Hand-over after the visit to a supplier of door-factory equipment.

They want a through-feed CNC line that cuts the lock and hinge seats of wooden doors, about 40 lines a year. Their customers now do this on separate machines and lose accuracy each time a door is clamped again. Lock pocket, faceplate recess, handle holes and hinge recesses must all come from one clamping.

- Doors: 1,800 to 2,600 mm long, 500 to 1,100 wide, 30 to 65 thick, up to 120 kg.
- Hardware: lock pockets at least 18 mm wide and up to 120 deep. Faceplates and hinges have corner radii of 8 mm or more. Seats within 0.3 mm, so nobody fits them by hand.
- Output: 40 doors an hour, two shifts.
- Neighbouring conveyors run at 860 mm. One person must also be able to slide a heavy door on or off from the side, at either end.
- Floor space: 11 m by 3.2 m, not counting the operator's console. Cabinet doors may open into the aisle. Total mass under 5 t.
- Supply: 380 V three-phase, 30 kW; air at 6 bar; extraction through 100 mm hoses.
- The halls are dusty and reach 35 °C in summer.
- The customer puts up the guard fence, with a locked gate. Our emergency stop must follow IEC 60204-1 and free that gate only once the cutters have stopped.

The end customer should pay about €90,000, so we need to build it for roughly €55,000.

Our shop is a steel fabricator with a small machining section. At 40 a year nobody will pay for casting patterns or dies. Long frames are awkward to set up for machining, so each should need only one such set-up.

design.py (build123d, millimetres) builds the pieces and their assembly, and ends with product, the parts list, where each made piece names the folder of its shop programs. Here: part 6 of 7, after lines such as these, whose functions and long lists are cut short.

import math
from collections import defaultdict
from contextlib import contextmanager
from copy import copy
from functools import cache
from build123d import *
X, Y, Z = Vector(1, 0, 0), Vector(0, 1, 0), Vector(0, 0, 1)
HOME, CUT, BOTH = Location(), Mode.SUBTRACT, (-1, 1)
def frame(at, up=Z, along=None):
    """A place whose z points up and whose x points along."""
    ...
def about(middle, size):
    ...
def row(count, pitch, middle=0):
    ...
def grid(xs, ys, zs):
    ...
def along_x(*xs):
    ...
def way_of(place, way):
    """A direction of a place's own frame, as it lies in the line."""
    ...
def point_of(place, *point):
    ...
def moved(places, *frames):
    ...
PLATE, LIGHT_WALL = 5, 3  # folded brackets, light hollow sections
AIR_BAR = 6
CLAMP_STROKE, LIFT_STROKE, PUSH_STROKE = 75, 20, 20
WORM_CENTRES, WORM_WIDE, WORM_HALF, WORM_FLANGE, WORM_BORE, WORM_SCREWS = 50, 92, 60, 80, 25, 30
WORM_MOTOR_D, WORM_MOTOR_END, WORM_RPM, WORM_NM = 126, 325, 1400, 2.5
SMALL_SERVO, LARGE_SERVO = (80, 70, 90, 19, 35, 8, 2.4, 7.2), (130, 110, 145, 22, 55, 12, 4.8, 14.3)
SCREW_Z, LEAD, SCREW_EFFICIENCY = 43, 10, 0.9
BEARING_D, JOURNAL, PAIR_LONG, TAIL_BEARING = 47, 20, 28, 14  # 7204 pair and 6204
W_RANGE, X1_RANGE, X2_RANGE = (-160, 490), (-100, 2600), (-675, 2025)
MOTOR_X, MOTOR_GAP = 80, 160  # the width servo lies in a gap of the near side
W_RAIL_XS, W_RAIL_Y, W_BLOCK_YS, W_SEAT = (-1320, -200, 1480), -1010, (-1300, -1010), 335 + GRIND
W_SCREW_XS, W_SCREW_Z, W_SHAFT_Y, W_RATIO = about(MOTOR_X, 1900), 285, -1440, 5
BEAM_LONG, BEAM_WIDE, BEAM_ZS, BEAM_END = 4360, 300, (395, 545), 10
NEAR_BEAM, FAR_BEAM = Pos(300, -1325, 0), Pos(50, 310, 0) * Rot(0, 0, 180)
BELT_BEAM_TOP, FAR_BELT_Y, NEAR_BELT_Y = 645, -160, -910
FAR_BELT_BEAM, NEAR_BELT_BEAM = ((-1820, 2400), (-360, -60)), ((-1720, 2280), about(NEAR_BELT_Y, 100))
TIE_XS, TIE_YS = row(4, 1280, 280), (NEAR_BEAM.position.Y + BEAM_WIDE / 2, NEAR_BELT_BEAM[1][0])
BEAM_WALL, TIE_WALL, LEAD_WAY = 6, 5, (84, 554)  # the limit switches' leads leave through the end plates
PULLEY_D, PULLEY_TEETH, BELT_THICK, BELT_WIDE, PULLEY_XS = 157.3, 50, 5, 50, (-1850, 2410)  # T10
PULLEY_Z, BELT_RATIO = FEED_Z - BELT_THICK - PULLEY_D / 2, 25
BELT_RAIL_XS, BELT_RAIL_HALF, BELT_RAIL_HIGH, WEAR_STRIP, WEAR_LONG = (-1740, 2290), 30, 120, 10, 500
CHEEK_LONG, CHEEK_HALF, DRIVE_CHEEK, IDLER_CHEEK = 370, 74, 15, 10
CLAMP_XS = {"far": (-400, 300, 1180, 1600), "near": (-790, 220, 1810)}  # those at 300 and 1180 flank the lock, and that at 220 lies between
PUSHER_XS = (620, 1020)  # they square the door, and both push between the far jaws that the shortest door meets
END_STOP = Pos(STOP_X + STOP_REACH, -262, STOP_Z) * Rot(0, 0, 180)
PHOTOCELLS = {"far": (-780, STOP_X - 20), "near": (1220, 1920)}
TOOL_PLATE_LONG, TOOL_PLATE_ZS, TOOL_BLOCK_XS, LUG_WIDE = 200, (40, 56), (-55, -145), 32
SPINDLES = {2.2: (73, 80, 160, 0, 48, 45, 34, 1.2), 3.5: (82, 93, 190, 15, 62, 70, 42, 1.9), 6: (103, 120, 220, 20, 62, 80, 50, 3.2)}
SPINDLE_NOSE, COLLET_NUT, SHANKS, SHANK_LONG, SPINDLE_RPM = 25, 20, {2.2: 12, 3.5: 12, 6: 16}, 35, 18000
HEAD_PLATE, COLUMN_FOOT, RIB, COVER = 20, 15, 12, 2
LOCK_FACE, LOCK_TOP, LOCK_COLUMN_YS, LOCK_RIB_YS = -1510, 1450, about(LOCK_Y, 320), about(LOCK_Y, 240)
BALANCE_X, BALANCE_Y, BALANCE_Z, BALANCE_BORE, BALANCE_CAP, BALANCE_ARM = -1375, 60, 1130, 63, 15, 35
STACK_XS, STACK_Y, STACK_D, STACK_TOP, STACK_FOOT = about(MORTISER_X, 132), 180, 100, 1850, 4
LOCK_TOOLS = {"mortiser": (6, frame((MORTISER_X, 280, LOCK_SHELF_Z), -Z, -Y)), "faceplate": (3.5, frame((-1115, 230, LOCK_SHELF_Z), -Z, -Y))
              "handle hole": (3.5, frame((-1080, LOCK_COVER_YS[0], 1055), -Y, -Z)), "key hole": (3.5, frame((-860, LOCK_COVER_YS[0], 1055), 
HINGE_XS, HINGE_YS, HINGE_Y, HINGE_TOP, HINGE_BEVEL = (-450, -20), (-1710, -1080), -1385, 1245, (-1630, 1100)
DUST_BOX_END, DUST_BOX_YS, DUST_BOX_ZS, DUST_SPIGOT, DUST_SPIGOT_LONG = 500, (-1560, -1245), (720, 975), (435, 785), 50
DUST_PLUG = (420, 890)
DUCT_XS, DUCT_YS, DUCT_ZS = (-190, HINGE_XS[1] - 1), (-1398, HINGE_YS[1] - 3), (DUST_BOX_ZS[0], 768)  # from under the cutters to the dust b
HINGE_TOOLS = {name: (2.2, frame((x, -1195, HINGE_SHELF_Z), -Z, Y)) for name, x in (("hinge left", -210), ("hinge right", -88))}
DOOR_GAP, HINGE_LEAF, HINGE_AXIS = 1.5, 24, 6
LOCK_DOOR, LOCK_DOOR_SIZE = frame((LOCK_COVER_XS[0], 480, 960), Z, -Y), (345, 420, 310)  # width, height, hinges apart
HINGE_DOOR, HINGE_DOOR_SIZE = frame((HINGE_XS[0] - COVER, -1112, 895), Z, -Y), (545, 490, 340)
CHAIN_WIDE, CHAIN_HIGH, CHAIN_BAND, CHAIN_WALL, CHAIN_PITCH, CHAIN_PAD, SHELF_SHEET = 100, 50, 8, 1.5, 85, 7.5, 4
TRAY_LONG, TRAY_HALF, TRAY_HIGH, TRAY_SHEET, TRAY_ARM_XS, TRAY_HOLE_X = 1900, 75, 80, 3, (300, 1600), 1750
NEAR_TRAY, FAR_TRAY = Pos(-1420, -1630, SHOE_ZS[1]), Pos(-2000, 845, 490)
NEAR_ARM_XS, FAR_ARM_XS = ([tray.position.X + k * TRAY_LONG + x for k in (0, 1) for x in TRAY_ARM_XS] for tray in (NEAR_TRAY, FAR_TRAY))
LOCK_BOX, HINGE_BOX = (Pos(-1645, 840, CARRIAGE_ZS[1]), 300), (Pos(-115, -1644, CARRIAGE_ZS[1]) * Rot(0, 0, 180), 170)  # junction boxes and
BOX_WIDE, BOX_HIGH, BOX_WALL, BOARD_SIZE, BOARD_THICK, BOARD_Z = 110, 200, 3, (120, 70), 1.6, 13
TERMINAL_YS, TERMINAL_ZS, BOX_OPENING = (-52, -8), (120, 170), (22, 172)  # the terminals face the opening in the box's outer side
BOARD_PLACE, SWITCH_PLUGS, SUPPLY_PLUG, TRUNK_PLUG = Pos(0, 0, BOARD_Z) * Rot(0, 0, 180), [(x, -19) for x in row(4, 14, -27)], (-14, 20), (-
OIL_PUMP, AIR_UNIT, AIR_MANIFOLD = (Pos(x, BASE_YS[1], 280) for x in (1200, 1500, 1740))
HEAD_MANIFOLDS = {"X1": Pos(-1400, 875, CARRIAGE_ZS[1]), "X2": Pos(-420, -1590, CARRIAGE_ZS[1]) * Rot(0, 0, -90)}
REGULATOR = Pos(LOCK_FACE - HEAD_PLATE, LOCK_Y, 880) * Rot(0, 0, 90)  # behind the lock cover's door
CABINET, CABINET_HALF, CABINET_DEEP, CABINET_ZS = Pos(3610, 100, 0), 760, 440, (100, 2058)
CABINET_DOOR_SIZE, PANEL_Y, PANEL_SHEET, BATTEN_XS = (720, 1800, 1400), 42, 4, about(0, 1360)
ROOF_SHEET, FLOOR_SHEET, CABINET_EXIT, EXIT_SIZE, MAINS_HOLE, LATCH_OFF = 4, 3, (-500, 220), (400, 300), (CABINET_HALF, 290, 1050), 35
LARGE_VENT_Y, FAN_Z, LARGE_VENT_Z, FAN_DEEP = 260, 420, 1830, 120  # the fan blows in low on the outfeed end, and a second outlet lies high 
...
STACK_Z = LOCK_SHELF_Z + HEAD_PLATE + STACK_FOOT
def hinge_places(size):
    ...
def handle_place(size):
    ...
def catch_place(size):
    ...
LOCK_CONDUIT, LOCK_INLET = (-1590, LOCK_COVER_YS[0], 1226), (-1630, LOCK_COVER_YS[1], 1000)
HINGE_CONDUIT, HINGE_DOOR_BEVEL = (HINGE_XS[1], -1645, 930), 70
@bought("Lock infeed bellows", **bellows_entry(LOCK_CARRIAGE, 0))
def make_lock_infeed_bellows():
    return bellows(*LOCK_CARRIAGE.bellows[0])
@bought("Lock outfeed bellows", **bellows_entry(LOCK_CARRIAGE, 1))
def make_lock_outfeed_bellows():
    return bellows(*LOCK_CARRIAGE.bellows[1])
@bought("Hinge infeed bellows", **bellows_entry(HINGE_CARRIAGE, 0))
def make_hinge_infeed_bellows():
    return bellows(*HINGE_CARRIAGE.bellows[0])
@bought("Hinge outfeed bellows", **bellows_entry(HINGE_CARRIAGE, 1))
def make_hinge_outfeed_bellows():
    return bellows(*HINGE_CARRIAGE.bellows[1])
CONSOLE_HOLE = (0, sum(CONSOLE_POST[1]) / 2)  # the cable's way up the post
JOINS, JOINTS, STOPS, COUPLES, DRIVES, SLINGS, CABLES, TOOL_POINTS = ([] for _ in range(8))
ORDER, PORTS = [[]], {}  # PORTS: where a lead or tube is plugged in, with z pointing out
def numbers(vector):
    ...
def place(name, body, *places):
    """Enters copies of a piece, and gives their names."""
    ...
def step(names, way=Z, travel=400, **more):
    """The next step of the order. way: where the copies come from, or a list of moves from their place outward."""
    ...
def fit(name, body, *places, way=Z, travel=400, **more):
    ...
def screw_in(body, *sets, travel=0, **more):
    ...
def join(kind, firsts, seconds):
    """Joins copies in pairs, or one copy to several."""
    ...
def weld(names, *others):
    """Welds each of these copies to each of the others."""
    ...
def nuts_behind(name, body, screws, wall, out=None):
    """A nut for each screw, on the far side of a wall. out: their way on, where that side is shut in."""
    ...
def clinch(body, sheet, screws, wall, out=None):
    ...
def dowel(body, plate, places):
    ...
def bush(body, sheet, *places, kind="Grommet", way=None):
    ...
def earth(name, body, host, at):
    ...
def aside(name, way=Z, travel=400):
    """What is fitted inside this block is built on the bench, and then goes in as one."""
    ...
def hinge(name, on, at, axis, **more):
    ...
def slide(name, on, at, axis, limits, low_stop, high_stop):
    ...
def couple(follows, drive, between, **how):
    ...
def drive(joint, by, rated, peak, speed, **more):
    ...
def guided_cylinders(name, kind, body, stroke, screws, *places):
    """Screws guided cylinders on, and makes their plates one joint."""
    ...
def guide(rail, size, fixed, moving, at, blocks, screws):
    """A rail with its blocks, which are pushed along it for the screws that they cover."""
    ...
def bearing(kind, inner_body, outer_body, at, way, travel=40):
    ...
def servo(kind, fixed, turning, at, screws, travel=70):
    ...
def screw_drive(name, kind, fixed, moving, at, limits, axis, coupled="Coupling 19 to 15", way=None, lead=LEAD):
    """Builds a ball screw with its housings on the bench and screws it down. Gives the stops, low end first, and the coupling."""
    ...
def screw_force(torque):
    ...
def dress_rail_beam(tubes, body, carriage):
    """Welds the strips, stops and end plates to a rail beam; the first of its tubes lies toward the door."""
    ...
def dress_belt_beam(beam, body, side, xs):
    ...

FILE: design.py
def width_axis():
    for rail in W_RAILS:
        guide("Width rail", 30, "frame", "W", rail, [y - W_RAIL_Y for y in W_BLOCK_YS], W_RAIL_SCREWS)
    motor = T_BOX * T_BOX_MOTOR
    sleeve, output = place("Width gearbox input", "W rotor", motor), place("Width gearbox output", "W shaft", T_BOX)
    step(place("Width gearbox", "frame", T_BOX) + sleeve + output)
    screw_in("frame", T_BOX_SCREWS.at(T_BOX))
    unit = servo("W", "frame", "W rotor", motor, LARGE_SERVO_SCREWS)
    join("clamp", sleeve, unit[1:])
    hinge("W rotor", "frame", motor.position, Y)
    hinge("W shaft", "frame", T_BOX.position, X)
    for k, (at, turn) in enumerate(zip(W_DRIVES, (180, 0)), 1):
        name, side = f"W screw {k}", T_BOX * Rot(0, 0, turn)
        out = way_of(side, X)
        first = fit("Coupling 19 to 19", "W shaft", side * frame((CROSS_SHAFT_XS[0] - 24, 0, 0), X), way=out, travel=30)
        shaft = fit("Cross shaft", "W shaft", side, way=[out * 150] if turn == 0 else [out * 330])
        second = fit("Coupling 19 to 19", "W shaft", side * frame((CROSS_SHAFT_XS[1] - 19, 0, 0), X), way=out, travel=30)
        box = mitre_place(at) * Rot(turn, 0, 0)
        pinion, wheel = place("Mitre box shaft", "W shaft", box * Rot(0, 0, 90)), place("Mitre box shaft", name, box)
        step(place("Mitre box", "frame", box) + pinion + wheel, out, 40)
        screw_in("frame", MITRE_SCREWS.at(mitre_place(at)))
        stops, hub = screw_drive(name, "W", "frame", "W", at, W_RANGE, Y, way=[Y * 40, Z * 250], lead=-LEAD if turn else LEAD)
        limit_switches(name, "frame", switch_places(at, W_RANGE))
        if k == 1:
            couple(name, "W shaft", wheel + pinion, ratio=-1, unit=True)
        join("clamp", 2 * first + 2 * second + hub, output + 2 * shaft + pinion + wheel)
    couple("W shaft", name, pinion + wheel, ratio=1, unit=True)
    couple("W rotor", "W shaft", sleeve + output, ratio=W_RATIO, unit=True)
    slide("W", "frame", (MOTOR_X, W_RAIL_Y, W_SEAT), Y, W_RANGE, *stops)
    drive("W", unit, *(screw_force(0.85 * W_RATIO * torque) for torque in LARGE_SERVO[6:]), 100, brake=True)  # it only sets the width, 10 over the door's, while the bed is empty

    with aside("moving beam"):
        rail_beam = fit("Near rail beam", "W", NEAR_BEAM)
        ties = weld(fit("Beam tie", "W", *along_x(*(x - TIE_XS[0] for x in TIE_XS)), way=Y, travel=30), rail_beam)
        belt_beam = weld(fit("Near belt beam", "W", HOME, way=Y, travel=30), ties)
        weld(fit("Rail shoe", "W", *along_x(*W_RAIL_XS), way=-Z, travel=30), rail_beam, belt_beam)
        weld(fit("Nut shoe", "W", *along_x(*W_SCREW_XS), way=-Z, travel=30), rail_beam, belt_beam)
        weld(fit("Near tray arm", "W", *along_x(*NEAR_ARM_XS), way=-Z, travel=30), rail_beam)
        weld(fit("Width chain tab", "W", HOME, way=-Z, travel=30), rail_beam)
        dress_rail_beam(rail_beam, "W", HINGE_CARRIAGE)
        dress_belt_beam(belt_beam, "W", "near", NEAR_BELT_BEAM[0])
        earth("W", "W", ties[-1:], frame((TIE_XS[-1] + 50, -1130, 470), X))
    screw_in("W", SHOE_SCREWS.at(*along_x(*W_RAIL_XS)), W_HOUSING_SCREWS.at(*(nut_place(at, W_RANGE, Y) for at in W_DRIVES)))
    fit("Beam deck", "W", HOME, way=[Y * -22, Z * 400])
    screw_in("W", DECK_SCREWS)


def belt_line(side, body):
    at, wheel, idler_body = BELT_RAILS[side], f"{side} belt", f"{side} idler"
    outer = 0 if side == "far" else 1
    out = Y * (1 - 2 * outer)
    drive_cheeks, idler_cheeks, posts = (moved(places, at) for places in (DRIVE_CHEEKS, IDLER_CHEEKS, BELT_POSTS))
    head, tail = (at * frame((x, 0, 0), out, X * (2 * outer - 1)) for x in PULLEY_XS)
    motor = head * Pos(0, 0, BELT_RAIL_HALF + DRIVE_CHEEK)

    def idler_cheek(spot):
        with aside(f"{side} idler cheek {idler_cheeks.index(spot) + 1}", way_of(spot, Y), 30):
            plate = fit("Idler cheek", body, spot)
            weld(fit("Jack lug", body, spot, way=way_of(spot, Y), travel=30), plate)
        screw_in(body, IDLER_CHEEK_SCREWS.at(spot))

    fit("Belt post", body, *posts)
    fit("Belt support", body, at)
    screw_in(body, POST_FOOT_SCREWS.at(*posts), SUPPORT_SCREWS.at(at))
    with aside(f"{side} belt rail"):
        fit(f"{side.title()} belt rail", body, at)
        fit("Wear strip", body, *moved(WEAR_PLACES, at))
        screw_in(body, WEAR_SCREWS.at(*moved(WEAR_PLACES, at)))
        seat = fit("Bearing cheek", body, drive_cheeks[1 - outer], way=-out, travel=30)
        screw_in(body, DRIVE_CHEEK_SCREWS.at(drive_cheeks[1 - outer]))
        inner, ring_out = bearing("Bearing 6005", wheel, body, head * Pos(0, 0, -BELT_RAIL_HALF - 12), out)
        with aside(f"{side} drive pulley", out, 100):
            shaft = fit("Pulley shaft", wheel, head)
            join("press", fit("Key", wheel, *moved(SHAFT_KEYS, head), way=way_of(head, X), travel=20), shaft)
            pulley = fit("Drive pulley", wheel, head, way=-out, travel=90)
            fit("Pulley spacer", wheel, head * Pos(0, 0, -BELT_RAIL_HALF), way=-out, travel=30)
        join("press", inner + ring_out, shaft + seat)
        idler_cheek(idler_cheeks[1 - outer])
        with aside(f"{side} idler", out, 100):
            idler, axle = fit("Idler", idler_body, tail), fit("Idler axle", body, tail, way=out, travel=80)
            for turn in (0, 180):
                end = tail * Rot(turn, 0, 0)
                inner, ring_out = bearing("Bearing 6204", body, idler_body, end * Pos(0, 0, IDLER_HALF - TAIL_BEARING), way_of(end, Z))
                join("press", inner + ring_out, axle + idler)
        belt = fit("Feed belt", body, at, way=out, travel=200)
        idler_cheek(idler_cheeks[outer])
        for spot in idler_cheeks:
            fit("Take-up block", body, spot, way=way_of(spot, Y), travel=30)
        screw_in(body, TAKE_UP_SCREW.at(*idler_cheeks), JACK_SCREW.at(*idler_cheeks))
        with aside(f"{side} gearmotor", out, 150):
            unit = step(place("Belt gearmotor", body, motor) + place("Belt gearmotor output", wheel, motor))
            fit("Motor cheek", body, drive_cheeks[outer], way=-out, travel=30)
            screw_in(body, BELT_WORM_SCREWS.at(motor))
        screw_in(body, DRIVE_CHEEK_SCREWS.at(drive_cheeks[outer]))
        if side == "far":
            fit("Motor guard", body, drive_cheeks[outer], way=out, travel=120)
            screw_in(body, GUARD_SCREWS.at(drive_cheeks[outer]), travel=100)
        cells, island = moved(CELL_PLACES[side], at), at * (VALVE_ISLAND if side == "far" else NEAR_ISLAND)
        PORTS[f"{side} gearmotor"], PORTS[f"{side} island"] = motor * WORM_TERMINAL, island * ISLAND_PORT
        PORTS.update({f"{side} photocell {k}": cell * frame((0, 9, -22), -Z) for k, cell in enumerate(cells, 1)})
        fit("Photocell", body, *cells, way=out, travel=30)
        fit("Valve island", body, island, way=-Y, travel=30)
        screw_in(body, PHOTOCELL_SCREWS.at(*cells), ISLAND_SCREWS.at(island))
    screw_in(body, POST_RAIL_SCREWS.at(*posts))
    hinge(wheel, body, head.position, Y)
    hinge(idler_body, body, tail.position, Y)
    couple(idler_body, wheel, pulley + idler, belt=belt[0])
    drive(wheel, unit, 0.72 * WORM_NM * BELT_RATIO, 1.5 * WORM_NM * BELT_RATIO, 6 * WORM_RPM / BELT_RATIO)

    for k, spot in enumerate(clamp_places(side, CLAMP_XS[side]), 1):
        name = f"{side} clamp {k}"
        fit("Clamp post", body, spot)
        screw_in(body, CLAMP_POST_SCREWS.at(spot))
        guided_cylinders(name, "Clamp", body, CLAMP_STROKE, CLAMP_CYLINDER_SCREWS, spot)
        with aside(f"{name} jaw"):
            jaw = fit("Clamp jaw", name, spot)
            join("glue", fit("Jaw pad", name, spot, way=way_of(spot, -Y), travel=40), jaw)
        screw_in(name, JAW_SCREWS.at(spot))


def end_stop():
    guided_cylinders("end stop", "Clamp", "frame", CLAMP_STROKE, CLAMP_CYLINDER_SCREWS, END_STOP)
    fit("End stop", "end stop", END_STOP)
    screw_in("end stop", STOP_SCREWS.at(END_STOP))


def pushers():
    """Their air is the only force on the door's edges: 990 N each, on a door that is up to 6 over or under size."""
    for k, spot in enumerate(clamp_places("near", PUSHER_XS), 1):
        name, at = f"pusher {k}", spot * PUSHER
        with aside(f"{name} post"):
            post = fit("Pusher post", "W", spot)
            weld(fit("Pusher seat", "W", spot), post)
        screw_in("W", CLAMP_POST_SCREWS.at(spot), travel=90)
        guided_cylinders(name, "Pusher", "W", PUSH_STROKE, PUSHER_CYLINDER_SCREWS, at)
        with aside(f"{name} finger"):
            fit("Pusher plate", name, at)
            fit("Pusher peg", name, at * Pos(0, PUSHER_PEG_Y, 0), way=way_of(at, -Z), travel=30)
            screw_in(name, PUSHER_PEG_SCREW.at(at))
        screw_in(name, PUSHER_PLATE_SCREWS.at(at))


SPINDLE_SIZES = {2.2: "Small", 3.5: "Medium", 6: "Large"}


def tool_slide(tool, carrier, plate):
    """A rail and an air cylinder for one spindle."""
    feed, at = FEEDS[tool], TOOL_PLACES[tool]
    name, up, ahead, rail = f"{tool} slide", way_of(at, Z), way_of(at, X), at * feed.rail_place
    if feed.rise:
        dowel(carrier, plate, carrier_dowels(tool))
        fit(f"{feed.kind} rail riser", carrier, rail, way=up, travel=60)
    guide(f"{feed.kind} rail", 25, carrier, name, rail, [x - feed.rail_place.position.X for x in TOOL_BLOCK_XS], feed.rail_screws)
    with aside(f"{tool} cylinder", up, 130):
        unit = step(place(f"{feed.kind} cylinder", carrier, at) + place(f"{feed.kind} piston", name, at * feed.axis))
        fit(f"{feed.name} rod lug", name, at, way=ahead, travel=35)
    screw_in(carrier, feed.cylinder_screws.at(at))
    PORTS[name] = at * feed.axis * frame((feed.xs[0], 0, 0), -X, Y)
    slide(name, carrier, at.position, ahead, (0, feed.stroke), unit, unit)
    force = AIR_BAR / 10 * math.pi * (feed.bore ** 2 - feed.rod ** 2) / 4
    drive(name, unit, force, force, 200)


def spindle(tool, kw):
    """A spindle on its plate, fitted once the slide hangs on its column."""
    feed, kind = FEEDS[tool], CUTTERS[tool]
    at = TOOL_PLACES[tool] * Pos(0, 0, feed.rise)
    name, carrier, size, axis = f"{tool} spindle", f"{tool} slide", SPINDLE_SIZES[kw], at * spindle_axis(kw)
    fit(f"{feed.name} spindle plate", carrier, at, way=way_of(at, Z), travel=30)
    screw_in(carrier, TOOL_BLOCK_SCREWS.at(at), feed.lug_screws.at(at))
    with aside(name, [way_of(at, Z) * 2, way_of(at, X) * 600] if kw == 2.2 else way_of(at, Z), 60):
        unit = place(f"{size} spindle", carrier, axis) + place(f"{size} spindle rotor", name, axis)
        step(unit + place(f"{size} spindle cowl", carrier, axis))
        chuck = fit(f"{size} collet", name, axis, way=way_of(at, X), travel=20)
        bit = fit(kind, name, axis * Pos(SPINDLE_NOSE + COLLET_NUT, 0, 0), way=way_of(at, X), travel=50)
    screw_in(carrier, EAR_SCREWS[kw].at(at))
    join("clamp", chuck, bit)
    PORTS[name] = axis * frame((-SPINDLES[kw][2] - 25, 0, SPINDLES[kw][1] / 2 + 12), -X, Y)
    hinge(name, carrier, axis.position, way_of(at, X))
    drive(name, unit, SPINDLES[kw][7], 1.5 * SPINDLES[kw][7], 6 * SPINDLE_RPM)
    return {"on": bit[0], "at": numbers(point_of(axis, SPINDLE_NOSE + COLLET_NUT + CUTTER_REACH[kind], 0, 0)), "payload_kg": 0.5}  # a cutter with its collet


def dress_door(name, leaf, at, size):
    """A door's handle, and the nuts for it and for its hinges."""
    handle = at * handle_place(size)
    for screws in (LEAF_SCREWS[1].at(*moved(hinge_places(size), at)), HANDLE_SCREWS.at(handle)):
        clinch(name, leaf, screws, COVER)
    fit("Door handle", name, handle, way=way_of(at, -Y), travel=20)
    screw_in(name, HANDLE_SCREWS.at(handle))


def hang_door(name, body, leaf, at, size, shut, **more):
    """shut: the two copies that meet as it closes."""
    hinges = moved(hinge_places(size), at)
    for spot in hinges:
        fixed, _ = step(place("Hinge frame leaf", body, spot) + place("Hinge door leaf", name, spot), way_of(at, -Y), 30)
    screw_in(body, LEAF_SCREWS[0].at(*hinges))
    screw_in(name, LEAF_SCREWS[1].at(*hinges))
    hinge(name, body, point_of(at, 0, -HINGE_AXIS, 0), way_of(at, -Z), range=[0, 90], **more)
    STOPS.extend([{"joint": name, "at": 0, "between": shut}, {"joint": name, "at": 90, "between": [fixed, *leaf]}])


def cover_door(name, body, sheet, at, size):
    out, catch_at = way_of(at, -Y), at * catch_place(size)
    for spot in moved(hinge_places(size), at):
        clinch(body, sheet, LEAF_SCREWS[0].at(spot), COVER, way_of(at, X) * 60)
    catch = fit("Door catch", body, catch_at, way=[out * -5, way_of(catch_at, -X) * 40, out * 200])
    screw_in(body, CATCH_SCREWS.at(catch_at))
    with aside(f"{name} leaf", out, 60):
        leaf = fit(name.capitalize(), name, at)
        dress_door(name, leaf, at, size)
    hang_door(name, body, leaf, at, size, leaf + catch, holds_by=catch + leaf)


def junction(head, body, at, long):
    """A head's junction box, and away from it the manifold for its air and oil."""
    manifold = HEAD_MANIFOLDS[body]
    fit("Head manifold", body, manifold, travel=60)
    screw_in(body, MANIFOLD_SCREWS.at(manifold))
    PORTS[f"{body} manifold"] = [manifold * Pos(x, y, 30) for x, y in ((16, 0), (0, 0), (-16, -8), (-16, 8))]  # air in, oil in, air out twice
    with aside(f"{head} junction box"):
        fit(f"{head} junction box", body, at)
        fit("Distribution board", body, at * BOARD_PLACE)
        screw_in(body, BOARD_SCREWS.at(at))
        fit(f"{head} terminals", body, at, way=[way_of(at, Y) * 10, Z * 200])
        screw_in(body, TERMINAL_SCREWS.at(at))
    screw_in(body, BOX_SCREWS.at(at))
    fit(f"{head} junction lid", body, at)
    fit(f"{head} junction cover", body, at, way=way_of(at, Y), travel=30)
    screw_in(body, lid_screws(long).at(at), box_cover_screws(long).at(at))


def lay_chain(name, fixed, moving, bed, wall, way=Z):
    at, radius, _, upper = CHAINS[name][0]
    clinch(fixed, bed, CHAIN_SCREWS[name][0], wall)
    with aside(name, way, 400):
        links = fit(name, fixed, at)
        join("clamp", fit("Chain end bracket", moving, at * Pos(upper - 30, 0, radius + CHAIN_HIGH / 2), travel=20), links)
    SLINGS.append(links + [fixed, moving])  # its links roll round the loop
    screw_in(fixed, CHAIN_SCREWS[name][0])


def trays(body, at, way):
    bed = fit("Chain tray", body, at, way=way)
    bush(body, fit("Cable tray", body, at * Pos(TRAY_LONG, 0, 0), way=way), at * Pos(TRAY_LONG + TRAY_HOLE_X, 0, TRAY_SHEET), kind="Wide grommet")
    screw_in(body, TRAY_SCREWS.at(*(at * Pos(k * TRAY_LONG + x, 0, 0) for k in (0, 1) for x in TRAY_ARM_XS)))
    return bed


def column(head, body, axis, rib_ys, screws):
    """The saddle on that axis, and the column on it. Gives the column's face."""
    saddle_plate = fit(f"{head} saddle", body, HOME)
    screw_in(body, *axis.plate_screws)
    dowel(body, saddle_plate, FOOT_DOWELS[head])
    with aside(f"{head} column"):
        foot = fit(f"{head} column foot", body, HOME)
        face = weld(fit(f"{head} column face", body, HOME), foot)
        ribs = weld(fit(f"{head} column rib", body, *(Pos(0, y, 0) for y in rib_ys), way=-X, travel=300), foot, face)
        if head == "Lock":
            weld(fit("Lock column top", body, HOME), face, ribs)
    screw_in(body, screws)
    return face

def lock_head():
    bed = trays("frame", FAR_TRAY, Z)
    LOCK_CARRIAGE.build("frame", "Lock")
    Y1.build("X1", LOCK_CARRIAGE.plate, 20000 / 60, "Y")
    face = column("Lock", "Y1", Y1, LOCK_RIB_YS, LOCK_FOOT_SCREWS)
    fit("Balance regulator", "Y1", REGULATOR, way=-X, travel=300)
    screw_in("Y1", SERVICE_SCREWS.at(REGULATOR))
    Z1.build("Y1", face, 15000 / 60, "Z1", HEAD_PLATE)
    with aside("lock slide", X, 900):
        shelf = fit("Lock shelf", "Z1", HOME)
        fit("Lock Z plate", "Z1", HOME, way=-X, travel=30)
        front = fit("Lock front plate", "Z1", HOME, way=-Y, travel=30)
        fit("Lock back plate", "Z1", HOME, way=Y, travel=30)
        screw_in("Z1", LOCK_SHELF_SCREWS, *LOCK_SIDE_SCREWS[0], *LOCK_SIDE_SCREWS[1])
        for tool, plate in zip(LOCK_TOOLS, (shelf, shelf, front, front)):
            tool_slide(tool, "Z1", plate)
        for k, spot in enumerate(NOZZLES, 1):
            with aside(f"chip nozzle {k}", -Z, 130):
                trough = fit("Chip nozzle", "Z1", spot)
                weld(fit("Chip nozzle back", "Z1", spot, way=Y, travel=30), trough)
        screw_in("Z1", NOZZLE_SCREWS.at(*NOZZLES), travel=100)
        for lug in BALANCE_LUGS:
            fit("Balance lug", "Z1", lug, way=way_of(lug, Y), travel=30)
        screw_in("Z1", BALANCE_LUG_SCREWS.at(*BALANCE_LUGS))
        fit("Floating joint", "Z1", *moved([Pos(0, BALANCE_Y, BALANCE_ARM)], *BALANCE_LUGS), travel=120)
    screw_in("Z1", *Z1.plate_screws)
    TOOL_POINTS.append([spindle(tool, kw) for tool, (kw, _) in LOCK_TOOLS.items()][0])
    for spot in BALANCE_CYLINDERS:
        step(place("Balance cylinder caps", "Y1", spot) + place("Balance cylinder barrel", "Y1", spot * Pos(0, 0, BALANCE_CAP)) + place("Balance piston", "Z1", spot))
    screw_in("Y1", BALANCE_SCREWS.at(*BALANCE_CYLINDERS))
    with aside("dust stacks", [Z * 10, X * 10, Z * 500]):
        foot = fit("Stack foot", "Z1", HOME)
        weld(fit("Dust stack", "Z1", *(Pos(x, STACK_Y, STACK_Z) for x in STACK_XS)), foot)
    screw_in("Z1", STACK_SCREWS)
    with aside("spindle hood"):
        hood = fit("Spindle hood", "Z1", HOME)
        clinch("Z1", hood, HOOD_SCREWS, COVER)
        bush("Z1", weld(fit("Spindle hood top", "Z1", HOME), hood), *map(frame, HOOD_HOLES))
    screw_in("Z1", HOOD_SCREWS)
    with aside("valve box"):
        box = fit("Valve box", "Z1", HOME)
        for screws in VALVE_LID_SCREWS:
            clinch("Z1", box, screws, COVER)
        weld(fit("Valve box top", "Z1", HOME), box)
        bush("Z1", box, *(frame(hole, X) for hole in VALVE_HOLES))
        fit("Valve island", "Z1", LOCK_ISLAND, way=Y, travel=200)
        screw_in("Z1", ISLAND_BACK_SCREWS.at(LOCK_ISLAND))
    screw_in("Z1", VALVE_BOX_SCREWS)
    fit("Valve box lid", "Z1", HOME, way=Y, travel=100)
    fit("Thickness probe", "Z1", PROBE, way=-Y, travel=100)
    screw_in("Z1", *VALVE_LID_SCREWS, PROBE_SCREWS.at(PROBE))
    with aside("lock cover", -X, 450):
        wrap = fit("Lock cover wrap", "Y1", HOME)
        bush("Y1", weld(fit("Lock cover front", "Y1", HOME, way=-Y, travel=30), wrap), frame(LOCK_CONDUIT, -Y))
        bush("Y1", weld(fit("Lock cover back", "Y1", HOME, way=Y, travel=30), wrap), frame(LOCK_INLET, Y), kind="Wide grommet")
        cover_door("lock cover door", "Y1", wrap, LOCK_DOOR, LOCK_DOOR_SIZE)
    screw_in("Y1", *LOCK_COVER_SCREWS)
    LOCK_CARRIAGE.power()
    junction("Lock", "X1", *LOCK_BOX)
    lay_chain("Lock chain", "frame", "X1", bed, TRAY_SHEET, -X)
    fit("Chain mast", "X1", HOME)
    screw_in("X1", MAST_SCREWS, CHAIN_SCREWS["Lock chain"][1])
    LOCK_CARRIAGE.cover("frame", "Lock")


def hinge_head():
    lay_chain("Width chain", "frame", "W", ["Width chain shelf-1"], SHELF_SHEET, -Y)
    screw_in("W", CHAIN_SCREWS["Width chain"][1])
    lay_chain("Hinge chain", "W", "X2", trays("W", NEAR_TRAY, Z), TRAY_SHEET)
    HINGE_CARRIAGE.build("W", "Hinge")
    screw_in("X2", CHAIN_SCREWS["Hinge chain"][1])
    Y2.build("X2", HINGE_CARRIAGE.plate, 20000 / 60, "Y")
    Z2.build("Y2", column("Hinge", "Y2", Y2, about(HINGE_Y, 140), HINGE_FOOT_SCREWS), 15000 / 60, "Z2")
    with aside("hinge slide", [X * 2, Z * 500]):
        shelf = fit("Hinge shelf", "Z2", HOME)
        fit("Hinge gusset", "Z2", HOME)
        fit("Hinge Z plate", "Z2", HOME, way=-X, travel=30)
        screw_in("Z2", HINGE_SHELF_SCREWS, *GUSSET_SCREWS)
        for tool in HINGE_TOOLS:
            tool_slide(tool, "Z2", shelf)
    screw_in("Z2", *Z2.plate_screws)
    TOOL_POINTS.append([spindle(tool, kw) for tool, (kw, _) in HINGE_TOOLS.items()][0])
    HINGE_CARRIAGE.power()
    junction("Hinge", "X2", *HINGE_BOX)
    HINGE_CARRIAGE.cover("W", "Hinge")
    with aside("chip duct", [Y * 4, Z * 40, Y * 400]):
        duct = fit("Chip duct", "X2", HOME)
        weld(fit("Chip duct plate", "X2", *(Pos(0, 0, z - s * COVER / 2) for z, s in zip(DUCT_ZS, BOTH)), way=X, travel=180), duct)
    screw_in("X2", DUCT_SCREWS)
    with aside("hinge cover", Z, 700):
        wrap = fit("Hinge cover wrap", "X2", HOME)
        door_side = weld(fit("Hinge cover door side", "X2", HOME, way=-X, travel=30), wrap)
        blind_side = weld(fit("Hinge cover blind side", "X2", HOME, way=X, travel=30), wrap)
        box = weld(fit("Dust box", "X2", HOME, way=X, travel=30), blind_side)
        box += weld(fit("Dust box back", "X2", HOME, way=Y, travel=30), box, blind_side)
        for z, s in zip(DUST_BOX_ZS, BOTH):
            weld(fit("Dust box plate", "X2", Pos(0, 0, z + s * COVER / 2), way=X, travel=550), box, blind_side)
        weld(fit("Dust spigot", "X2", frame((DUST_SPIGOT[0], DUST_BOX_YS[0], DUST_SPIGOT[1]), -Y), way=-Y, travel=30), box[:1])
        bush("X2", box[:1], frame((DUST_PLUG[0], DUST_BOX_YS[0], DUST_PLUG[1]), -Y), kind="Blanking plug")
        bush("X2", blind_side, frame(Vector(HINGE_CONDUIT) + X * COVER, X), kind="Wide grommet")
        fit("Valve island", "X2", HINGE_ISLAND, way=Y, travel=100)
        screw_in("X2", ISLAND_BACK_SCREWS.at(HINGE_ISLAND))
        cover_door("hinge cover door", "X2", door_side, HINGE_DOOR, HINGE_DOOR_SIZE)
    screw_in("X2", *HINGE_COVER_SCREWS)


def services():
    PORTS["oil pump"] = OIL_PUMP * frame((63, 60, 0), X)
    fit("Air manifold", "frame", AIR_MANIFOLD, way=Y, travel=100)
    fit("Air service unit", "frame", AIR_UNIT, way=Y, travel=100)
    fit("Oil pump", "frame", OIL_PUMP, way=Y, travel=100)
    screw_in("frame", SERVICE_SCREWS.at(AIR_UNIT, AIR_MANIFOLD, OIL_PUMP))


def cabinet():
    at = CABINET
    floor = fit("Cabinet floor", "frame", at)
    clinch("frame", floor, ENTRY_SCREWS.at(at * ENTRY), FLOOR_SHEET)
    earth("cabinet", "frame", floor, at * Pos(-200, 200, ENTRY.position.Z))
    for side in (at * Rot(0, 0, 180), at * Pos(0, CABINET_DEEP, 0)):
        skid = weld(fit("Cabinet skid", "frame", side * Pos(0, -25, 0), way=-Z, travel=30), floor)
        weld(fit("Skid lug", "frame", *moved(along_x(*about(0, 1100)), side), way=way_of(side, Y), travel=30), skid)
    shell = weld(fit("Cabinet shell", "frame", at, travel=30), floor)
    vent_screws = [VENT_SCREWS[hole].at(at * spot) for hole, spot in VENTS.values()]
    for screws in (*vent_screws, ISOLATOR_SCREWS.at(at * ISOLATOR)):
        clinch("frame", shell, screws, COVER)
    weld(fit("Panel batten", "frame", *(at * Pos(x - BATTEN_XS[0], 0, 0) for x in BATTEN_XS), way=Y, travel=500), shell)
    doors, latches, mullion = moved(CABINET_DOORS, at), moved(LATCHES, at), at * MULLION
    with aside("cabinet front", Y, 30):
        front = weld(fit("Cabinet front", "frame", at), shell, floor)
        weld(fit("Hinge pad", "frame", *moved(hinge_places(CABINET_DOOR_SIZE), *doors), way=Y, travel=30), front)
        weld(fit("Latch pad", "frame", *latches, way=Y, travel=30), front)
        weld(fit("Mullion lug", "frame", *moved(MULLION_ENDS, mullion), way=-Y, travel=30), front)
    weld(fit("Cabinet roof", "frame", at, travel=30), shell, front)
    fit("Eye bolt", "frame", *moved(EYES, at), travel=30)
    fit("Nut M12", "frame", *(at * eye * Pos(0, 0, -ROOF_SHEET) * Rot(180, 0, 0) for eye in EYES), way=-Z, travel=30)
    fit("Cable entry", "frame", at * ENTRY, way=[Z * 150, X * 40, Y * 600])
    screw_in("frame", ENTRY_SCREWS.at(at * ENTRY), travel=150)
    bush("frame", shell, at * frame(MAINS_HOLE, X))
    fit("Isolator", "frame", at * ISOLATOR, way=X, travel=100)
    screw_in("frame", ISOLATOR_SCREWS.at(at * ISOLATOR), travel=150)
    with aside("wired panel", [Y * 100, Z * -60, Y * 500]):
        fit("Mounting panel", "frame", at)
        for name, spots in DEVICE_PLACES.items():
            fit(name, "frame", *moved(spots, at), way=Y, travel=200)
        screw_in("frame", *(device_screws(name).at(*moved(spots, at)) for name, spots in DEVICE_PLACES.items()), travel=200)
    screw_in("frame", PANEL_SCREWS.at(at), travel=450)
    for name, (_, spot) in VENTS.items():
        fit(name, "frame", at * spot, way=way_of(spot, Z), travel=FAN_DEEP + 15)
    screw_in("frame", *vent_screws)
    with aside("mullion", Y, 60):
        strip = fit("Mullion", "frame", mullion)
        weld(fit("Mullion tube", "frame", mullion, way=-Y, travel=30), strip)
    screw_in("frame", MULLION_SCREWS.at(*moved(MULLION_ENDS, mullion)))
    unlatched = {f"cabinet latch {k}": 90 for k in (1, 2)}
    for k, spot in enumerate(doors, 1):
        name = f"cabinet door {k}"
        with aside(f"{name} leaf", Y, 60):
            leaf = fit("Cabinet door", name, spot)
            weld(fit("Door stiffener", name, *moved(along_x(80, CABINET_DOOR_SIZE[0] - 50), spot), way=-Y, travel=30), leaf)
            earth(name, name, leaf, spot * frame((40, COVER, -380 * way_of(spot, Z).Z), Y))
            dress_door(name, leaf, spot, CABINET_DOOR_SIZE)
            seal = fit("Door seal", name, spot, way=-Y, travel=40)
        join("glue", seal, leaf)
        hang_door(name, "frame", leaf, spot, CABINET_DOOR_SIZE, seal + front, holds_by=[f"Latch tongue-{k}", *leaf], after=unlatched)
    for name, spot in zip(unlatched, latches):
        unit = step(place("Latch base", "frame", spot) + place("Latch tongue", name, spot), Y, 30)
        screw_in("frame", LATCH_SCREWS.at(spot))
        hinge(name, "frame", spot.position, Y, range=[0, 90], holds_by=unit)
        STOPS.extend({"joint": name, "at": end, "between": unit} for end in (0, 90))


def console():
    at = CONSOLE
    side, ahead = way_of(at, X), way_of(at, -Y)
    with aside("console"):
        plate = fit("Castor plate", "frame", at)
        post = weld(fit("Console post", "frame", at, travel=30), plate)
        foot = weld(fit("Console base", "frame", at, travel=1000), plate)
        for s in BOTH:
            weld(fit("Console skirt", "frame", at * Pos(s * (CONSOLE_HALF - CONSOLE_SHEET / 2), 0, 0), way=side * s, travel=30), foot)
        seat = weld(fit("Console seat", "frame", at, travel=30), post)
        shell = weld(fit("Console shell", "frame", at, travel=30), seat)
        clinch("frame", shell, CONSOLE_SCREWS.at(at), COVER, side * 700)
        for s in BOTH:
            weld(fit("Console side", "frame", at * Pos(s * (CONSOLE_HALF - COVER / 2), 0, 0), way=side * s, travel=30), shell)
        weld(fit("Console shelf", "frame", at, way=-Z, travel=30), shell, seat)
        bush("frame", shell, at * frame((*CONSOLE_HOLE, CONSOLE_ZS[0] + COVER)), way=[Z * 100, ahead * 600])
        bush("frame", plate, at * frame((*CONSOLE_HOLE, CASTOR_HIGH), -Z), kind="Conduit bush")
        for x, y, _ in grid(CASTOR_XS, CASTOR_YS, [0]):
            spot = at * Pos(x, y, 0)
            step(place("Castor fork", "frame", spot) + place("Castor wheel", "frame", spot * Pos(0, -24, CASTOR_WHEEL / 2)), -Z, 40)
        with aside("console panel", [ahead * 80, Z * 700]):
            fit("Console panel", "frame", at)
            bezel, glass = step(place("Touch panel", "frame", at * SCREEN) + place("Touch screen", "frame", at * SCREEN), ahead, 60)
            join("glue", [glass], [bezel])
            screw_in("frame", SCREEN_SCREWS.at(at * SCREEN))
            for name, spot in zip(("Reset button", "Start button", "Emergency stop button"), BUTTONS):
                fit(name, "frame", at * spot, way=ahead, travel=60)
            fit("Selector switch", "frame", *moved(SELECTORS, at), way=ahead, travel=60)
            fit("Button nut", "frame", *(at * spot * Pos(0, 0, -COVER) * Rot(180, 0, 0) for spot in BUTTONS + SELECTORS), way=-ahead, travel=60)
        screw_in("frame", CONSOLE_SCREWS.at(at))


def slot_nuts(name, *sets):
    """Slides a nut or a nut bar along the rail's slot to each of these seats."""
    seats = [seat for screws in sets for seat in screws.seats]
    fit(name, "frame", *(frame(point_of(seat, 0, 0, -PLATE - SLOT_LIP), way_of(seat, Z), X) for seat in seats), way=X * math.copysign(1, seats[0].position.X), travel=TABLE_LONG + 30)


def roller(name, at):
    """at: on the axis, in the far side of the table."""
    ends = [at * side * frame((0, -ROLLER_END, 0), -Y, Z) for side in TABLE_SIDES]
    with aside(name, Z, 150):
        tube = fit("Roller tube", name, ends[0] * Pos(0, 0, DRIVE_HEAD))
        head = fit("Roller drive head", name, ends[0], way=way_of(at, Y), travel=70)
        plug = fit("Roller plug", name, ends[1], way=way_of(at, -Y), travel=40)
        axle = fit("Roller axle", "frame", at * AXLE_PLACE, way=way_of(at, Y), travel=TABLE_WIDE + 10)
        join("press", head + plug, tube)
        for end, seat in zip(ends, (head, plug)):
            inner, outer = bearing("Roller bearing", "frame", name, end, way_of(end, -Z), 30)
            join("press", inner + outer, axle + seat)
    return head


def roller_table(name, at, skew, watched):
    """skew: the turn of each roller about its belt;"""
    facing = lambda x: [at * Pos(x, 0, 0) * side for side in TABLE_SIDES]
    line = [at * Pos(x, LINE_Y, LINE_Z) for x in LEG_XS]
    for x, bearing in zip(LEG_XS, line):
        with aside(f"{name} leg frame {LEG_XS.index(x) + 1}"):
            brace = fit("Leg brace", "frame", facing(x)[0])
            weld(fit("Bearing pad", "frame", bearing), brace)
            if x == LEG_XS[1]:
                earth(name, "frame", brace, at * frame((x, -150, BRACE_ZS[0]), -Z))
            for spot in facing(x):
                leg = weld(fit("Table leg", "frame", spot, way=way_of(spot, Y)), brace)
                weld(fit("Leg cap", "frame", spot), leg)
            for spot in facing(x):
                fit("Leg foot", "frame", spot, way=way_of(spot, -Y), travel=100)
                fit("Foot nut plate", "frame", spot, way=way_of(spot, -Y), travel=100)
                screw_in("frame", LEG_BOLTS.at(spot))

    # Line shaft: spools, gearmotor and bearings are threaded on from its ends
    shaft_body, axis, motor = f"{name} shaft", at * Pos(0, LINE_Y, LINE_Z), at * TABLE_MOTOR
    spools = {}
    with aside(f"{name} line shaft", [Z * 20, Y * -40, Z * 400]):
        shaft = fit("Line shaft", shaft_body, axis)
        unit = step(place("Table gearmotor", "frame", motor) + place("Table gearmotor output", shaft_body, motor), X, 800)
        join("clamp", unit[1:], shaft)
        fit("Table motor plate", "frame", at, way=-X, travel=1700)
        screw_in("frame", TABLE_WORM_SCREWS.at(motor))
        for x in sorted([*ROLLER_XS, *LEG_XS], key=lambda x: abs(x - BEARER_XS[1])):
            spot, way = axis * Pos(x, 0, 0), X if x > BEARER_XS[1] else -X
            if x in LEG_XS:
                step(place("Pillow block", "frame", spot) + place("Pillow block inner ring", shaft_body, spot), way, 1600)
                fit("Set screw M6x6", shaft_body, spot * Pos(23, 0, WORM_BORE / 2 + 6), travel=10)
            else:
                spools[x] = fit("Belt spool", shaft_body, spot * frame((0, 0, 0), X, Z), way=way, travel=1600)
                fit("Set screw M6x12", shaft_body, spot * Pos(SPOOL_SCREW, 0, WORM_BORE / 2 + 12), travel=20)
    screw_in("frame", PILLOW_SCREWS.at(*line))
    PORTS[f"{name} gearmotor"] = motor * WORM_TERMINAL
    hinge(shaft_body, "frame", motor.position, X)
    drive(shaft_body, unit, 0.85 * WORM_NM * TABLE_RATIO, 1.8 * WORM_NM * TABLE_RATIO, 6 * WORM_RPM / TABLE_RATIO)

    # Side rails, with a slot nut or a nut bar for everything that is screwed to them
    middle = at * Pos(0, -TABLE_WIDE / 2, TABLE_RAIL_Z)
    end_plates = [middle * Rot(0, 0, turn) * Pos(-TABLE_LONG / 2, 0, 0) for turn in (0, 180)]
    bearers = [middle * Pos(x, 0, 0) for x in BEARER_XS]
    rollers = [at * Pos(x, LINE_Y, 0) * Rot(0, 0, skew) * Pos(0, -LINE_Y, 0) for x in ROLLER_XS]
    brackets = moved([Pos(0, 0, TABLE_RAIL_TOP)], *moved(TABLE_SIDES, *rollers))
    shifts = [(LINE_Y - y) * math.tan(math.radians(skew)) for y in (-TABLE_RAIL_WIDE / 2, TABLE_RAIL_WIDE / 2 - TABLE_WIDE)]
    on_rails = lambda x: [at * Pos(x + shift, 0, TABLE_RAIL_TOP) * side for shift, side in zip(shifts, TABLE_SIDES)]
    posts = [at * Pos(x, 0, 0) for x in FENCE_POST_XS]
    station = at * Pos(math.copysign(820, at.position.X), 0, TABLE_RAIL_Z - SLOT_PITCH / 2)
    legs = [spot for x in LEG_XS for spot in facing(x)]
    on_plates = [screws.at(*end_plates, *bearers) for screws in CROSS_SCREWS]
    rail_places = [at * Pos(0, y, TABLE_RAIL_Z) for y in (-TABLE_RAIL_WIDE / 2, TABLE_RAIL_WIDE / 2 - TABLE_WIDE)]
    rails = fit("Table rail", "frame", *rail_places)
    slot_nuts("Leg nut bar", slot_screws([(0, -TABLE_RAIL_WIDE / 2, TABLE_UNDER - PLATE)], -Z).at(*legs))
    slot_nuts("Roller nut bar", BRACKET_SCREW.at(*on_rails(0)))
    slot_nuts("Cross nut bar", *(screws.at(middle * Pos(-CROSS_SCREW_X, 0, 0)) for screws in CROSS_SCREWS))
    slot_nuts("Post nut bar", POST_SCREWS.at(at))
    slot_nuts("Slot nut", STATION_SCREWS.at(station))
    screw_in("frame", LEG_SCREWS.at(*legs))
    fit("Table end plate", "frame", *end_plates)
    fit("Lift bearer", "frame", *bearers)
    screw_in("frame", *on_plates, MOTOR_PLATE_SCREWS.at(at))
    nuts_behind("Lock nut M8", "frame", MOTOR_PLATE_SCREWS.at(at), PLATE)
    fit("Stop station", "frame", station, way=Y, travel=30)
    screw_in("frame", STATION_SCREWS.at(station))
    PORTS[f"{name} stop"] = station * frame((0, 30, -35), -Z)
    join("press", fit("Rail cap", "frame", *moved([Pos(-TABLE_LONG / 2, 0, 0)], *rail_places), way=-X, travel=30), rails)
    for k, bearer in enumerate(bearers, 1):
        lift, spot = f"{name} lift {k}", bearer * LIFT_PLACE
        pair = moved(along_x(*LIFT_XS), spot)
        guided_cylinders(lift, "Lift", "frame", LIFT_STROKE, LIFT_CYLINDER_SCREWS, *pair)
        fit("Strip carrier", lift, spot)
        screw_in(lift, CARRIER_SCREWS.at(*pair))
        step(place("Wheel strip", lift, spot) + place("Strip wheels", lift, spot))
        screw_in(lift, STRIP_SCREWS.at(spot))

    fit("Roller bracket", "frame", *brackets)
    screw_in("frame", BRACKET_SCREW.at(*(spot for x in ROLLER_XS for spot in on_rails(x))))
    names = [f"{name} table {half} belt-driven roller {k + 1}" for half in ("rear", "front") for k in range(len(ROLLER_XS) // 2)]
    heads = {x: roller(body, spot * Pos(0, 0, ROLLER_Z)) for body, x, spot in zip(names, ROLLER_XS, rollers)}
    screw_in("frame", AXLE_SCREW.at(*brackets))
    belts = fit("Round belt", "frame", *(at * Pos(x, LINE_Y, ROLLER_Z) for x in ROLLER_XS), in_place="wound")  # threaded round and butt-welded in place
    for body, x, spot, belt in zip(names, ROLLER_XS, rollers, belts):
        hinge(body, "frame", point_of(spot, 0, -TABLE_WIDE / 2, ROLLER_Z), way_of(spot, Y))
        couple(body, shaft_body, spools[x] + heads[x], belt=belt, ratio=round(SPOOL_R / GROOVE_R, 3))
    fit("Fence post", "frame", *posts, way=Y, travel=40)
    screw_in("frame", POST_SCREWS.at(*posts))
    fit("Fence", "frame", at)
    screw_in("frame", FENCE_SCREW.at(*posts))
    for end in watched:
        cell = at * FENCE_CELLS[end]
        fit("Fence photocell", "frame", cell, way=X * BOTH[end], travel=30)
        screw_in("frame", FENCE_CELL_SCREWS[end].at(cell))
        PORTS.setdefault(f"{name} photocells", []).append(cell * frame((0, 18, -21), -Z))


# ---------------------------------------------------------------- Wiring

def cable(d, finish, *route, shift=(0, 0, 0)):
    """route: a body's name, then the corners that the cable passes on it. A fourth number is a corner's radius; a place is a terminal;
    a vector is a corner that this lead of a bundle has to itself."""
    corners = []
    for k, item in enumerate(route):
        if isinstance(item, str):
            body = item
        elif isinstance(item, Location):
            ends = [(body, item.position, 0), (body, point_of(item, 0, 0, 4 * d), 4 * d)]
            corners += ends if k == 1 else ends[::-1]
        elif isinstance(item, Vector):
            corners.append((body, item, 4 * d))
        else:
            corners.append((body, Vector(item[:3]) + Vector(shift), sum(item[3:]) or 4 * d))
    for end, item in ((0, route[1]), (-1, route[-1])):  # a bundle's ends lie level
        if isinstance(item, tuple):
            body, here, radius = corners[end]
            way = (corners[1 + 3 * end][1] - here).normalized()
            corners[end] = body, here - way * way.dot(Vector(shift)), radius
    points = []
    for k, (body, here, radius) in enumerate(corners):
        legs = [here - corners[k - 1][1] if k else None, corners[k + 1][1] - here if k + 1 < len(corners) else None]
        if not 0 < k < len(corners) - 1:
            points.append((body, here, legs[not k].normalized()))
            continue
        room = min(leg.length * (0.49 if 0 < k + s < len(corners) - 1 else 0.95) for leg, s in zip(legs, BOTH))
        reach = min(room, radius * math.tan(math.radians(legs[0].get_angle(legs[1])) / 2))
        points += [(body, here + leg.normalized() * s * reach, leg.normalized()) for leg, s in zip(legs, BOTH)][:1 + (reach > 1)]
    CABLES.append({"d": d, "finish": finish, "through": [[body, [round(v, 1) for v in point], numbers(way)] for body, point, way in points]})

def loom(number, *corners):
    """The corners of one lead of a round loom, which keeps its spot in it through every bend."""
    points = [Vector(corner[:3]) for corner in corners]
    ways = [(b - a).normalized() for a, b in zip(points, points[1:])]
    off, own = Plane((0, 0, 0), z_dir=ways[0]).from_local_coords(LOOM_SPOTS[number]), []
    for corner, point, come, go in zip(corners, points, ways[:1] + ways, ways + ways[-1:]):
        mitre = off - come * (off.dot(come + go) / come.dot(come + go))
        own.append((*(point + mitre), *(radius - off.dot((go - come * go.dot(come)).normalized()) for radius in corner[3:])))
        off = mitre - go * mitre.dot(go)
    return own


def head_leads(head):
    """What goes through a head's chain: its leads, then air and oil."""
    return [(d, CABLE_BLACK if d == POWER_D else CABLE_GREY) for d in SUPPLY_LEADS[head]] + [(POWER_D, AIR_TUBE), (OIL_D, OIL_TUBE)]


def abreast(leads):
    """Each lead's place across a chain, and out from its middle."""
    spots = {}
    for out in (CHAIN_LAYER, -CHAIN_LAYER):
        layer = {k: d for k, (d, finish) in enumerate(leads) if (finish == CABLE_BLACK) == (out > 0)}
        edge = -(sum(layer.values()) + LEAD_GAP * (len(layer) - 1)) / 2
        for k, d in layer.items():
            spots[k] = edge + d / 2, out
            edge += d + LEAD_GAP
    return [spots[k] for k in range(len(leads))]


def to_manifold(body, finish, z):
    port = PORTS[f"{body} manifold"][finish == OIL_TUBE]
    return (port.position.X, port.position.Y, z), port  # the metering lines on to each block and nut are left out


def hoses(*route):
    """A tube of 6 to each end of a cylinder, and the lead of its reed switches."""
    cable(HOSES_D, AIR_TUBE, *route)  # the three in their spiral wrap are drawn as one


def from_air(outlet, z):
    port = AIR_MANIFOLD * frame((row(4, 30)[outlet], 33, -20), -Z)
    return "frame", port, (port.position.X, port.position.Y, z)


def from_oil(outlet, z):
    port = OIL_PUMP * frame((63, 30 + 15 * outlet, -60), X)
    return "frame", port, (port.position.X + 40, port.position.Y, 220), (port.position.X + 40, port.position.Y, z)


def servo_leads(axis, start, *route):
    """start: gives each lead's way, by its name, to where the two run together."""
    for lead, d, finish, spot in zip(("power", "encoder"), (POWER_D, ENCODER_D), (CABLE_BLACK, CABLE_GREY), BUNDLE):
        cable(d, finish, *start(f"{axis} {lead}"), *route, PORTS[f"{axis} {lead}"], shift=spot * 4.5)


def in_chain(name, fixed, moving, side, out):
    at, middle, lower, upper = CHAINS[name][0]
    radius = middle + out
    loop = [(*point_of(at, -radius, side, s * radius), radius) for s in BOTH]
    return fixed, tuple(point_of(at, lower + 30, side, -radius)), *loop, moving, tuple(point_of(at, upper + 30, side, radius))


def from_terminal(x):
    return "frame", (x, 175, 490), (x, 175, 400)


def lane_x(lane):
    return CABINET.position.X + CABINET_EXIT[0] - 125 + 35 * lane


def from_cabinet(lane, y):
    """From the terminal strip down through the cabinet's floor, and out between its skids."""
    return *from_terminal(lane_x(lane)), (lane_x(lane), y, 200), (lane_x(lane), y, 20)


def cabinet_wiring():
    strip_top, front = DEVICES["Terminal strip"][3] + DEVICES["Terminal strip"][1] / 2, PANEL_Y + 215
    for name, (_, high, deep, z, xs) in DEVICES.items():
        for x in xs if name != "Terminal strip" else []:
            low, y, lane = z - high / 2, PANEL_Y + deep - 12, max(-590, x) + z / 100 - 14
            corners = (x, y, low), (x, y, low - 60), (lane, front, low - 70), (lane, front, strip_top + 130), (lane, 75, strip_top + 60), (lane, 75, strip_top)
            cable(8, CABLE_GREY, "frame", *(tuple(point_of(CABINET, *corner)) for corner in corners))
    fan = CABINET * FAN * frame((-120, -120, -FAN_DEEP), -Z)  # its terminal, in a corner beside the impeller
    x, y, z = point_of(fan, 0, 0, 80)
    cable(ENCODER_D, CABLE_GREY, *from_terminal(x), (x, y, z), fan)

    # Mains: round the fan's grille to the isolator, and from it through the wall to the breakers
    inlet, outlet = (CABINET * ISOLATOR * frame((x, -175, 70), -Y) for x in (-40, 30))
    _, y, z = point_of(CABINET, *MAINS_HOLE)
    cable(MAINS_D, CABLE_BLACK, "frame", (4440, 900, 14), (4440, 560, 14), (4440, 560, 650), (4440, inlet.position.Y, 890), inlet)
    cable(MAINS_D, CABLE_BLACK, "frame", tuple(outlet.position), (4440, y, z), (4280, y, z), (4280, 430, 1650), (3200, 430, 1650), (3200, 200, 1650), (3200, 200, 1755))
    for k, (name, body) in enumerate((("cabinet", ()), ("cabinet door 1", ("cabinet door 1",)), ("cabinet door 2", ("cabinet door 2",)))):
        x = (3410, 2990, 4130)[k]
        cable(EARTH_D, EARTH_CORE, "frame", (x, 175, 490), (x, 175, 430), (x, 300 + 120 * bool(k), 430), *body, PORTS[f"{name} earth"])


def floor_wiring():
    at = lambda *corner: tuple(point_of(CONSOLE, *corner))
    cable(CONDUIT_D, CABLE_BLACK, *from_cabinet(0, 200), (2600, 200, 20, 250), (2090, -500, 20, 400), (2090, -1640, 20, 400), (2416, -2006, 20, 900), (2745, -2252, 20, 900),
          (3420, -2620, 20, 150), (*at(0, 700, 20), 150), (*at(*CONSOLE_HOLE, 20), 108), at(*CONSOLE_HOLE, SCREEN_Z - 30), at(0, CONSOLE_FACE + 45, SCREEN_Z))
    for spot in BUTTONS + SELECTORS:
        x, _, z = spot.position
        for s, finish in zip(BOTH, (CORE_RED, CORE_BLUE)):
            lane = x / 4 + 70 + 2 * s
            cable(CORE_D, finish, "frame", CONSOLE * spot * frame((4 * s, 0, -50), -Z), at(x / 2 + 40 + 4 * s, 285, z + 40), at(lane, 240, SCREEN_Z - 60), at(lane, CONSOLE_FACE + 45, SCREEN_Z - 60))
    servo_leads("W", lambda _: from_cabinet(1, 240), (2640, 240, 20), (2400, 40, 20), (250, 40, 20), (250, -1790, 20), (250, -1790, 285))
    cable(POWER_D, CABLE_BLACK, *from_cabinet(2, 265), (2630, 265, 20), (2390, 65, 20), (-2020, 65, 20), (-2020, 11, 614), PORTS["far gearmotor"])
    for name, start in (("infeed", (*from_cabinet(3, 280), (2620, 280, 20), (2380, 80, 20))), ("outfeed", (*from_cabinet(8, 200), (4540, 200, 20), (4540, 80, 20)))):
        x, y, _ = PORTS[f"{name} gearmotor"].position
        cable(POWER_D, CABLE_BLACK, *start, (x - 35, 80, 20), (x - 35, 80, 340), (x, y, 340), PORTS[f"{name} gearmotor"])
    cable(ENCODER_D, CABLE_GREY, *from_cabinet(7, 448), (1330, 448, 20), (1330, 445, 280), PORTS["oil pump"])
    cable(ENCODER_D, CABLE_GREY, *from_cabinet(7.3, 440), (1545, 440, 20), (1545, 490, 20), (1545, 490, 280), (1545, 448, 280))  # pressure switch
    cable(AIR_MAIN_D, AIR_TUBE, "frame", (1365, 900, 9), (1365, 418, 9), (1365, 418, 280), tuple(point_of(AIR_UNIT, -63, 33, 0)))  # from the shop's air main
    cable(AIR_MAIN_D, AIR_TUBE, "frame", tuple(point_of(AIR_UNIT, 63, 33, 0)), tuple(point_of(AIR_MANIFOLD, -63, 33, 0)))
    cable(EARTH_D, EARTH_CORE, *from_cabinet(7.6, 432), (2400, 432, 20), (2300, 470, 20), (1000, 470, 20), (1000, 470, 200), PORTS["base earth"])
    for k, (name, start) in enumerate((("infeed", (*from_cabinet(2.4, 272), (2625, 272, 20), (2385, 72, 20), (-2500, 72, 20))), ("outfeed", (*from_cabinet(8.4, 215), (4560, 215, 20), (4560, 72, 20))))):
        stud, stop = PORTS[f"{name} earth"], PORTS[f"{name} stop"]
        cable(EARTH_D, EARTH_CORE, *start, *((stud.position.X + 110, y, z) for y, z in ((72, 20), (72, 319), (stud.position.Y, 319))), stud)
        cable(ENCODER_D, CABLE_GREY, *start, (stop.position.X, 72, 20), (stop.position.X, stop.position.Y, 560), stop, shift=(0, 0, 8))
        for cell in PORTS[f"{name} photocells"]:
            x, y, _ = cell.position
            way = start[:-1] if name == "infeed" else start if x > CABINET.position.X else (*from_cabinet(2.7, 276), (2660, 276, 20))
            cable(SENSOR_D, CABLE_GREY, *way, (x, 64, 20), (x, 64, 760), (x, y, 800), cell)
    for k, (side, far) in enumerate([(side, far) for side in (1, 2) for far in ("near", "far")]):
        x, port = W_SCREW_XS[side - 1] + 125 + 6 * k, PORTS[f"W screw {side} {far} switch"]
        _, y, z = port.position
        cable(SENSOR_D, CABLE_GREY, *from_cabinet(1.4 + k / 10, 222 + 4 * k), (2650, 222 + 4 * k, 20), (2410, 4 * k, 20), (x, 4 * k, 20), (x, -500, 20), (x, -500, z), (x, y, z), port)

    # The far rail's valves work the far clamps, the end stop and each table's lifts; their tubes go down behind the beam, clear of the moving one
    island, over, behind = PORTS["far island"], BELT_BEAM_TOP + 22, FAR_BELT_BEAM[1][1] + 10
    for k, (d, finish, start) in enumerate(((ENCODER_D, CABLE_GREY, (*from_cabinet(4, 296), (2610, 296, 20), (2370, 96, 20))), (POWER_D, AIR_TUBE, (*from_air(0, 20), (1620, 418, 20), (1620, 108, 20))))):
        x = -740 + 14 * k
        cable(d, finish, *start, (x, 96 + 12 * k, 20), (x, behind, 20), (x, behind, over), (x, -280, over), (x - 40, -280, 750), island * Pos(-12 * k, 25, 0))
    for k, table in enumerate(("infeed", "outfeed")):
        x, ports = -700 + 24 * k, PORTS[f"{table} lift {2 - k}"] + PORTS[f"{table} lift {1 + k}"][::-1]
        first, lane = ports[0].position, lambda port: point_of(port, 0, 0, 4 * HOSES_D).Y
        hoses("frame", island * Pos(-42 * (k + 1), 0, 0), (x, -280, 740), (x, -260, over), (x, behind, over), (x, behind, 30), (x, 40, 30), (first.X - 110, 40, 30), (first.X - 110, 40, 565),
              (first.X - 110, lane(ports[0]), 565), (first.X, lane(ports[0]), 565), ports[0])
        for one, other in zip(ports, ports[1:]):  # from tee to tee, under the bearers
            hoses("frame", one, *((port.position.X, lane(port), 560) for port in (one, other)), other)
    on_beam, stop = BELT_BEAM_TOP + 8, PORTS["end stop"][0]
    for k in range(1, len(CLAMP_XS["far"]) + 1):
        port, y = PORTS[f"far clamp {k}"][0], -206 - 13 * k
        x = port.position.X + 4 * HOSES_D
        hoses("frame", island * Pos(42, 20 * k - 50, 0), (-842, y - 30, 720), (-842, y, on_beam), (x, y, on_beam), (x, port.position.Y, on_beam), port)
    hoses("frame", island * Pos(84, 0, 0), (-884, -275, 720), (-884, -275, on_beam), (point_of(stop, 0, 0, 4 * HOSES_D).X, -275, on_beam), stop)
    for k, x in enumerate(PHOTOCELLS["far"]):
        y = -235 - 55 * k
        cable(SENSOR_D, CABLE_GREY, "frame", PORTS[f"far photocell {k + 1}"], (x, -121, on_beam), *([(x - 40, -200, on_beam), (x - 40, y, on_beam)] * k), (-780, y, on_beam), (-780, y, 760),
              island * Pos(0, 50 * k - 25, 0))


def x_switches(carriage, body, *route):
    """Along the beam under the bellows, and out through its outfeed end."""
    for end, s in zip(("infeed", "outfeed"), BOTH):
        port = PORTS[f"{carriage.name} {end} switch"]
        y, z = point_of(carriage.beam, 0, LEAD_WAY[0], 0).Y, port.position.Z + 1
        cable(SENSOR_D, CABLE_GREY, body, port, (port.position.X, y, z), (carriage.beam.position.X + BEAM_LONG / 2 + 40, y, z), *route, shift=(0, 2 * s, 0))


def board_plug(box, x, y):
    """The top of a plug on a head's board."""
    return box * BOARD_PLACE * Pos(x, y, BOARD_THICK + 9)


def from_board(body, box, number):
    """A limit switch's lead, from its plug up through the lid."""
    plug = board_plug(box, *SWITCH_PLUGS[number])
    return body, plug, (plug.position.X, plug.position.Y, box.position.Z + BOX_HIGH + 25)


def from_lid(head, name, z):
    """A load's lead, from its terminal up through its own entry in the lid."""
    body, box = ("X1", LOCK_BOX[0]) if head == "Lock" else ("X2", HINGE_BOX[0])
    start = point_of(box, *LOAD_ENTRIES[head][name], TERMINAL_ZS[1])
    return body, start, Vector(start.X, start.Y, z)


def board_wiring(body, box):
    for (x, y), d, finish in ((SUPPLY_PLUG, CORE_D, CORE_RED), ((SUPPLY_PLUG[0] + 3.8, SUPPLY_PLUG[1]), CORE_D, CORE_BLUE), ((TRUNK_PLUG[0] + 17, TRUNK_PLUG[1]), ENCODER_D, CABLE_GREY)):
        plug = board_plug(box, x, y).position
        cable(d, finish, body, tuple(plug), (plug.X, plug.Y, box.position.Z + TERMINAL_ZS[0]))


def up_into_tray(tray, low):
    """A loom's way up through a tray's grommet from that height, and along the tray."""
    x, y, z = point_of(tray, TRAY_LONG + TRAY_HOLE_X + 5, 0, 45)
    return (x, y, low, 55), (x, y, z, 50), (x - 150, y, z)
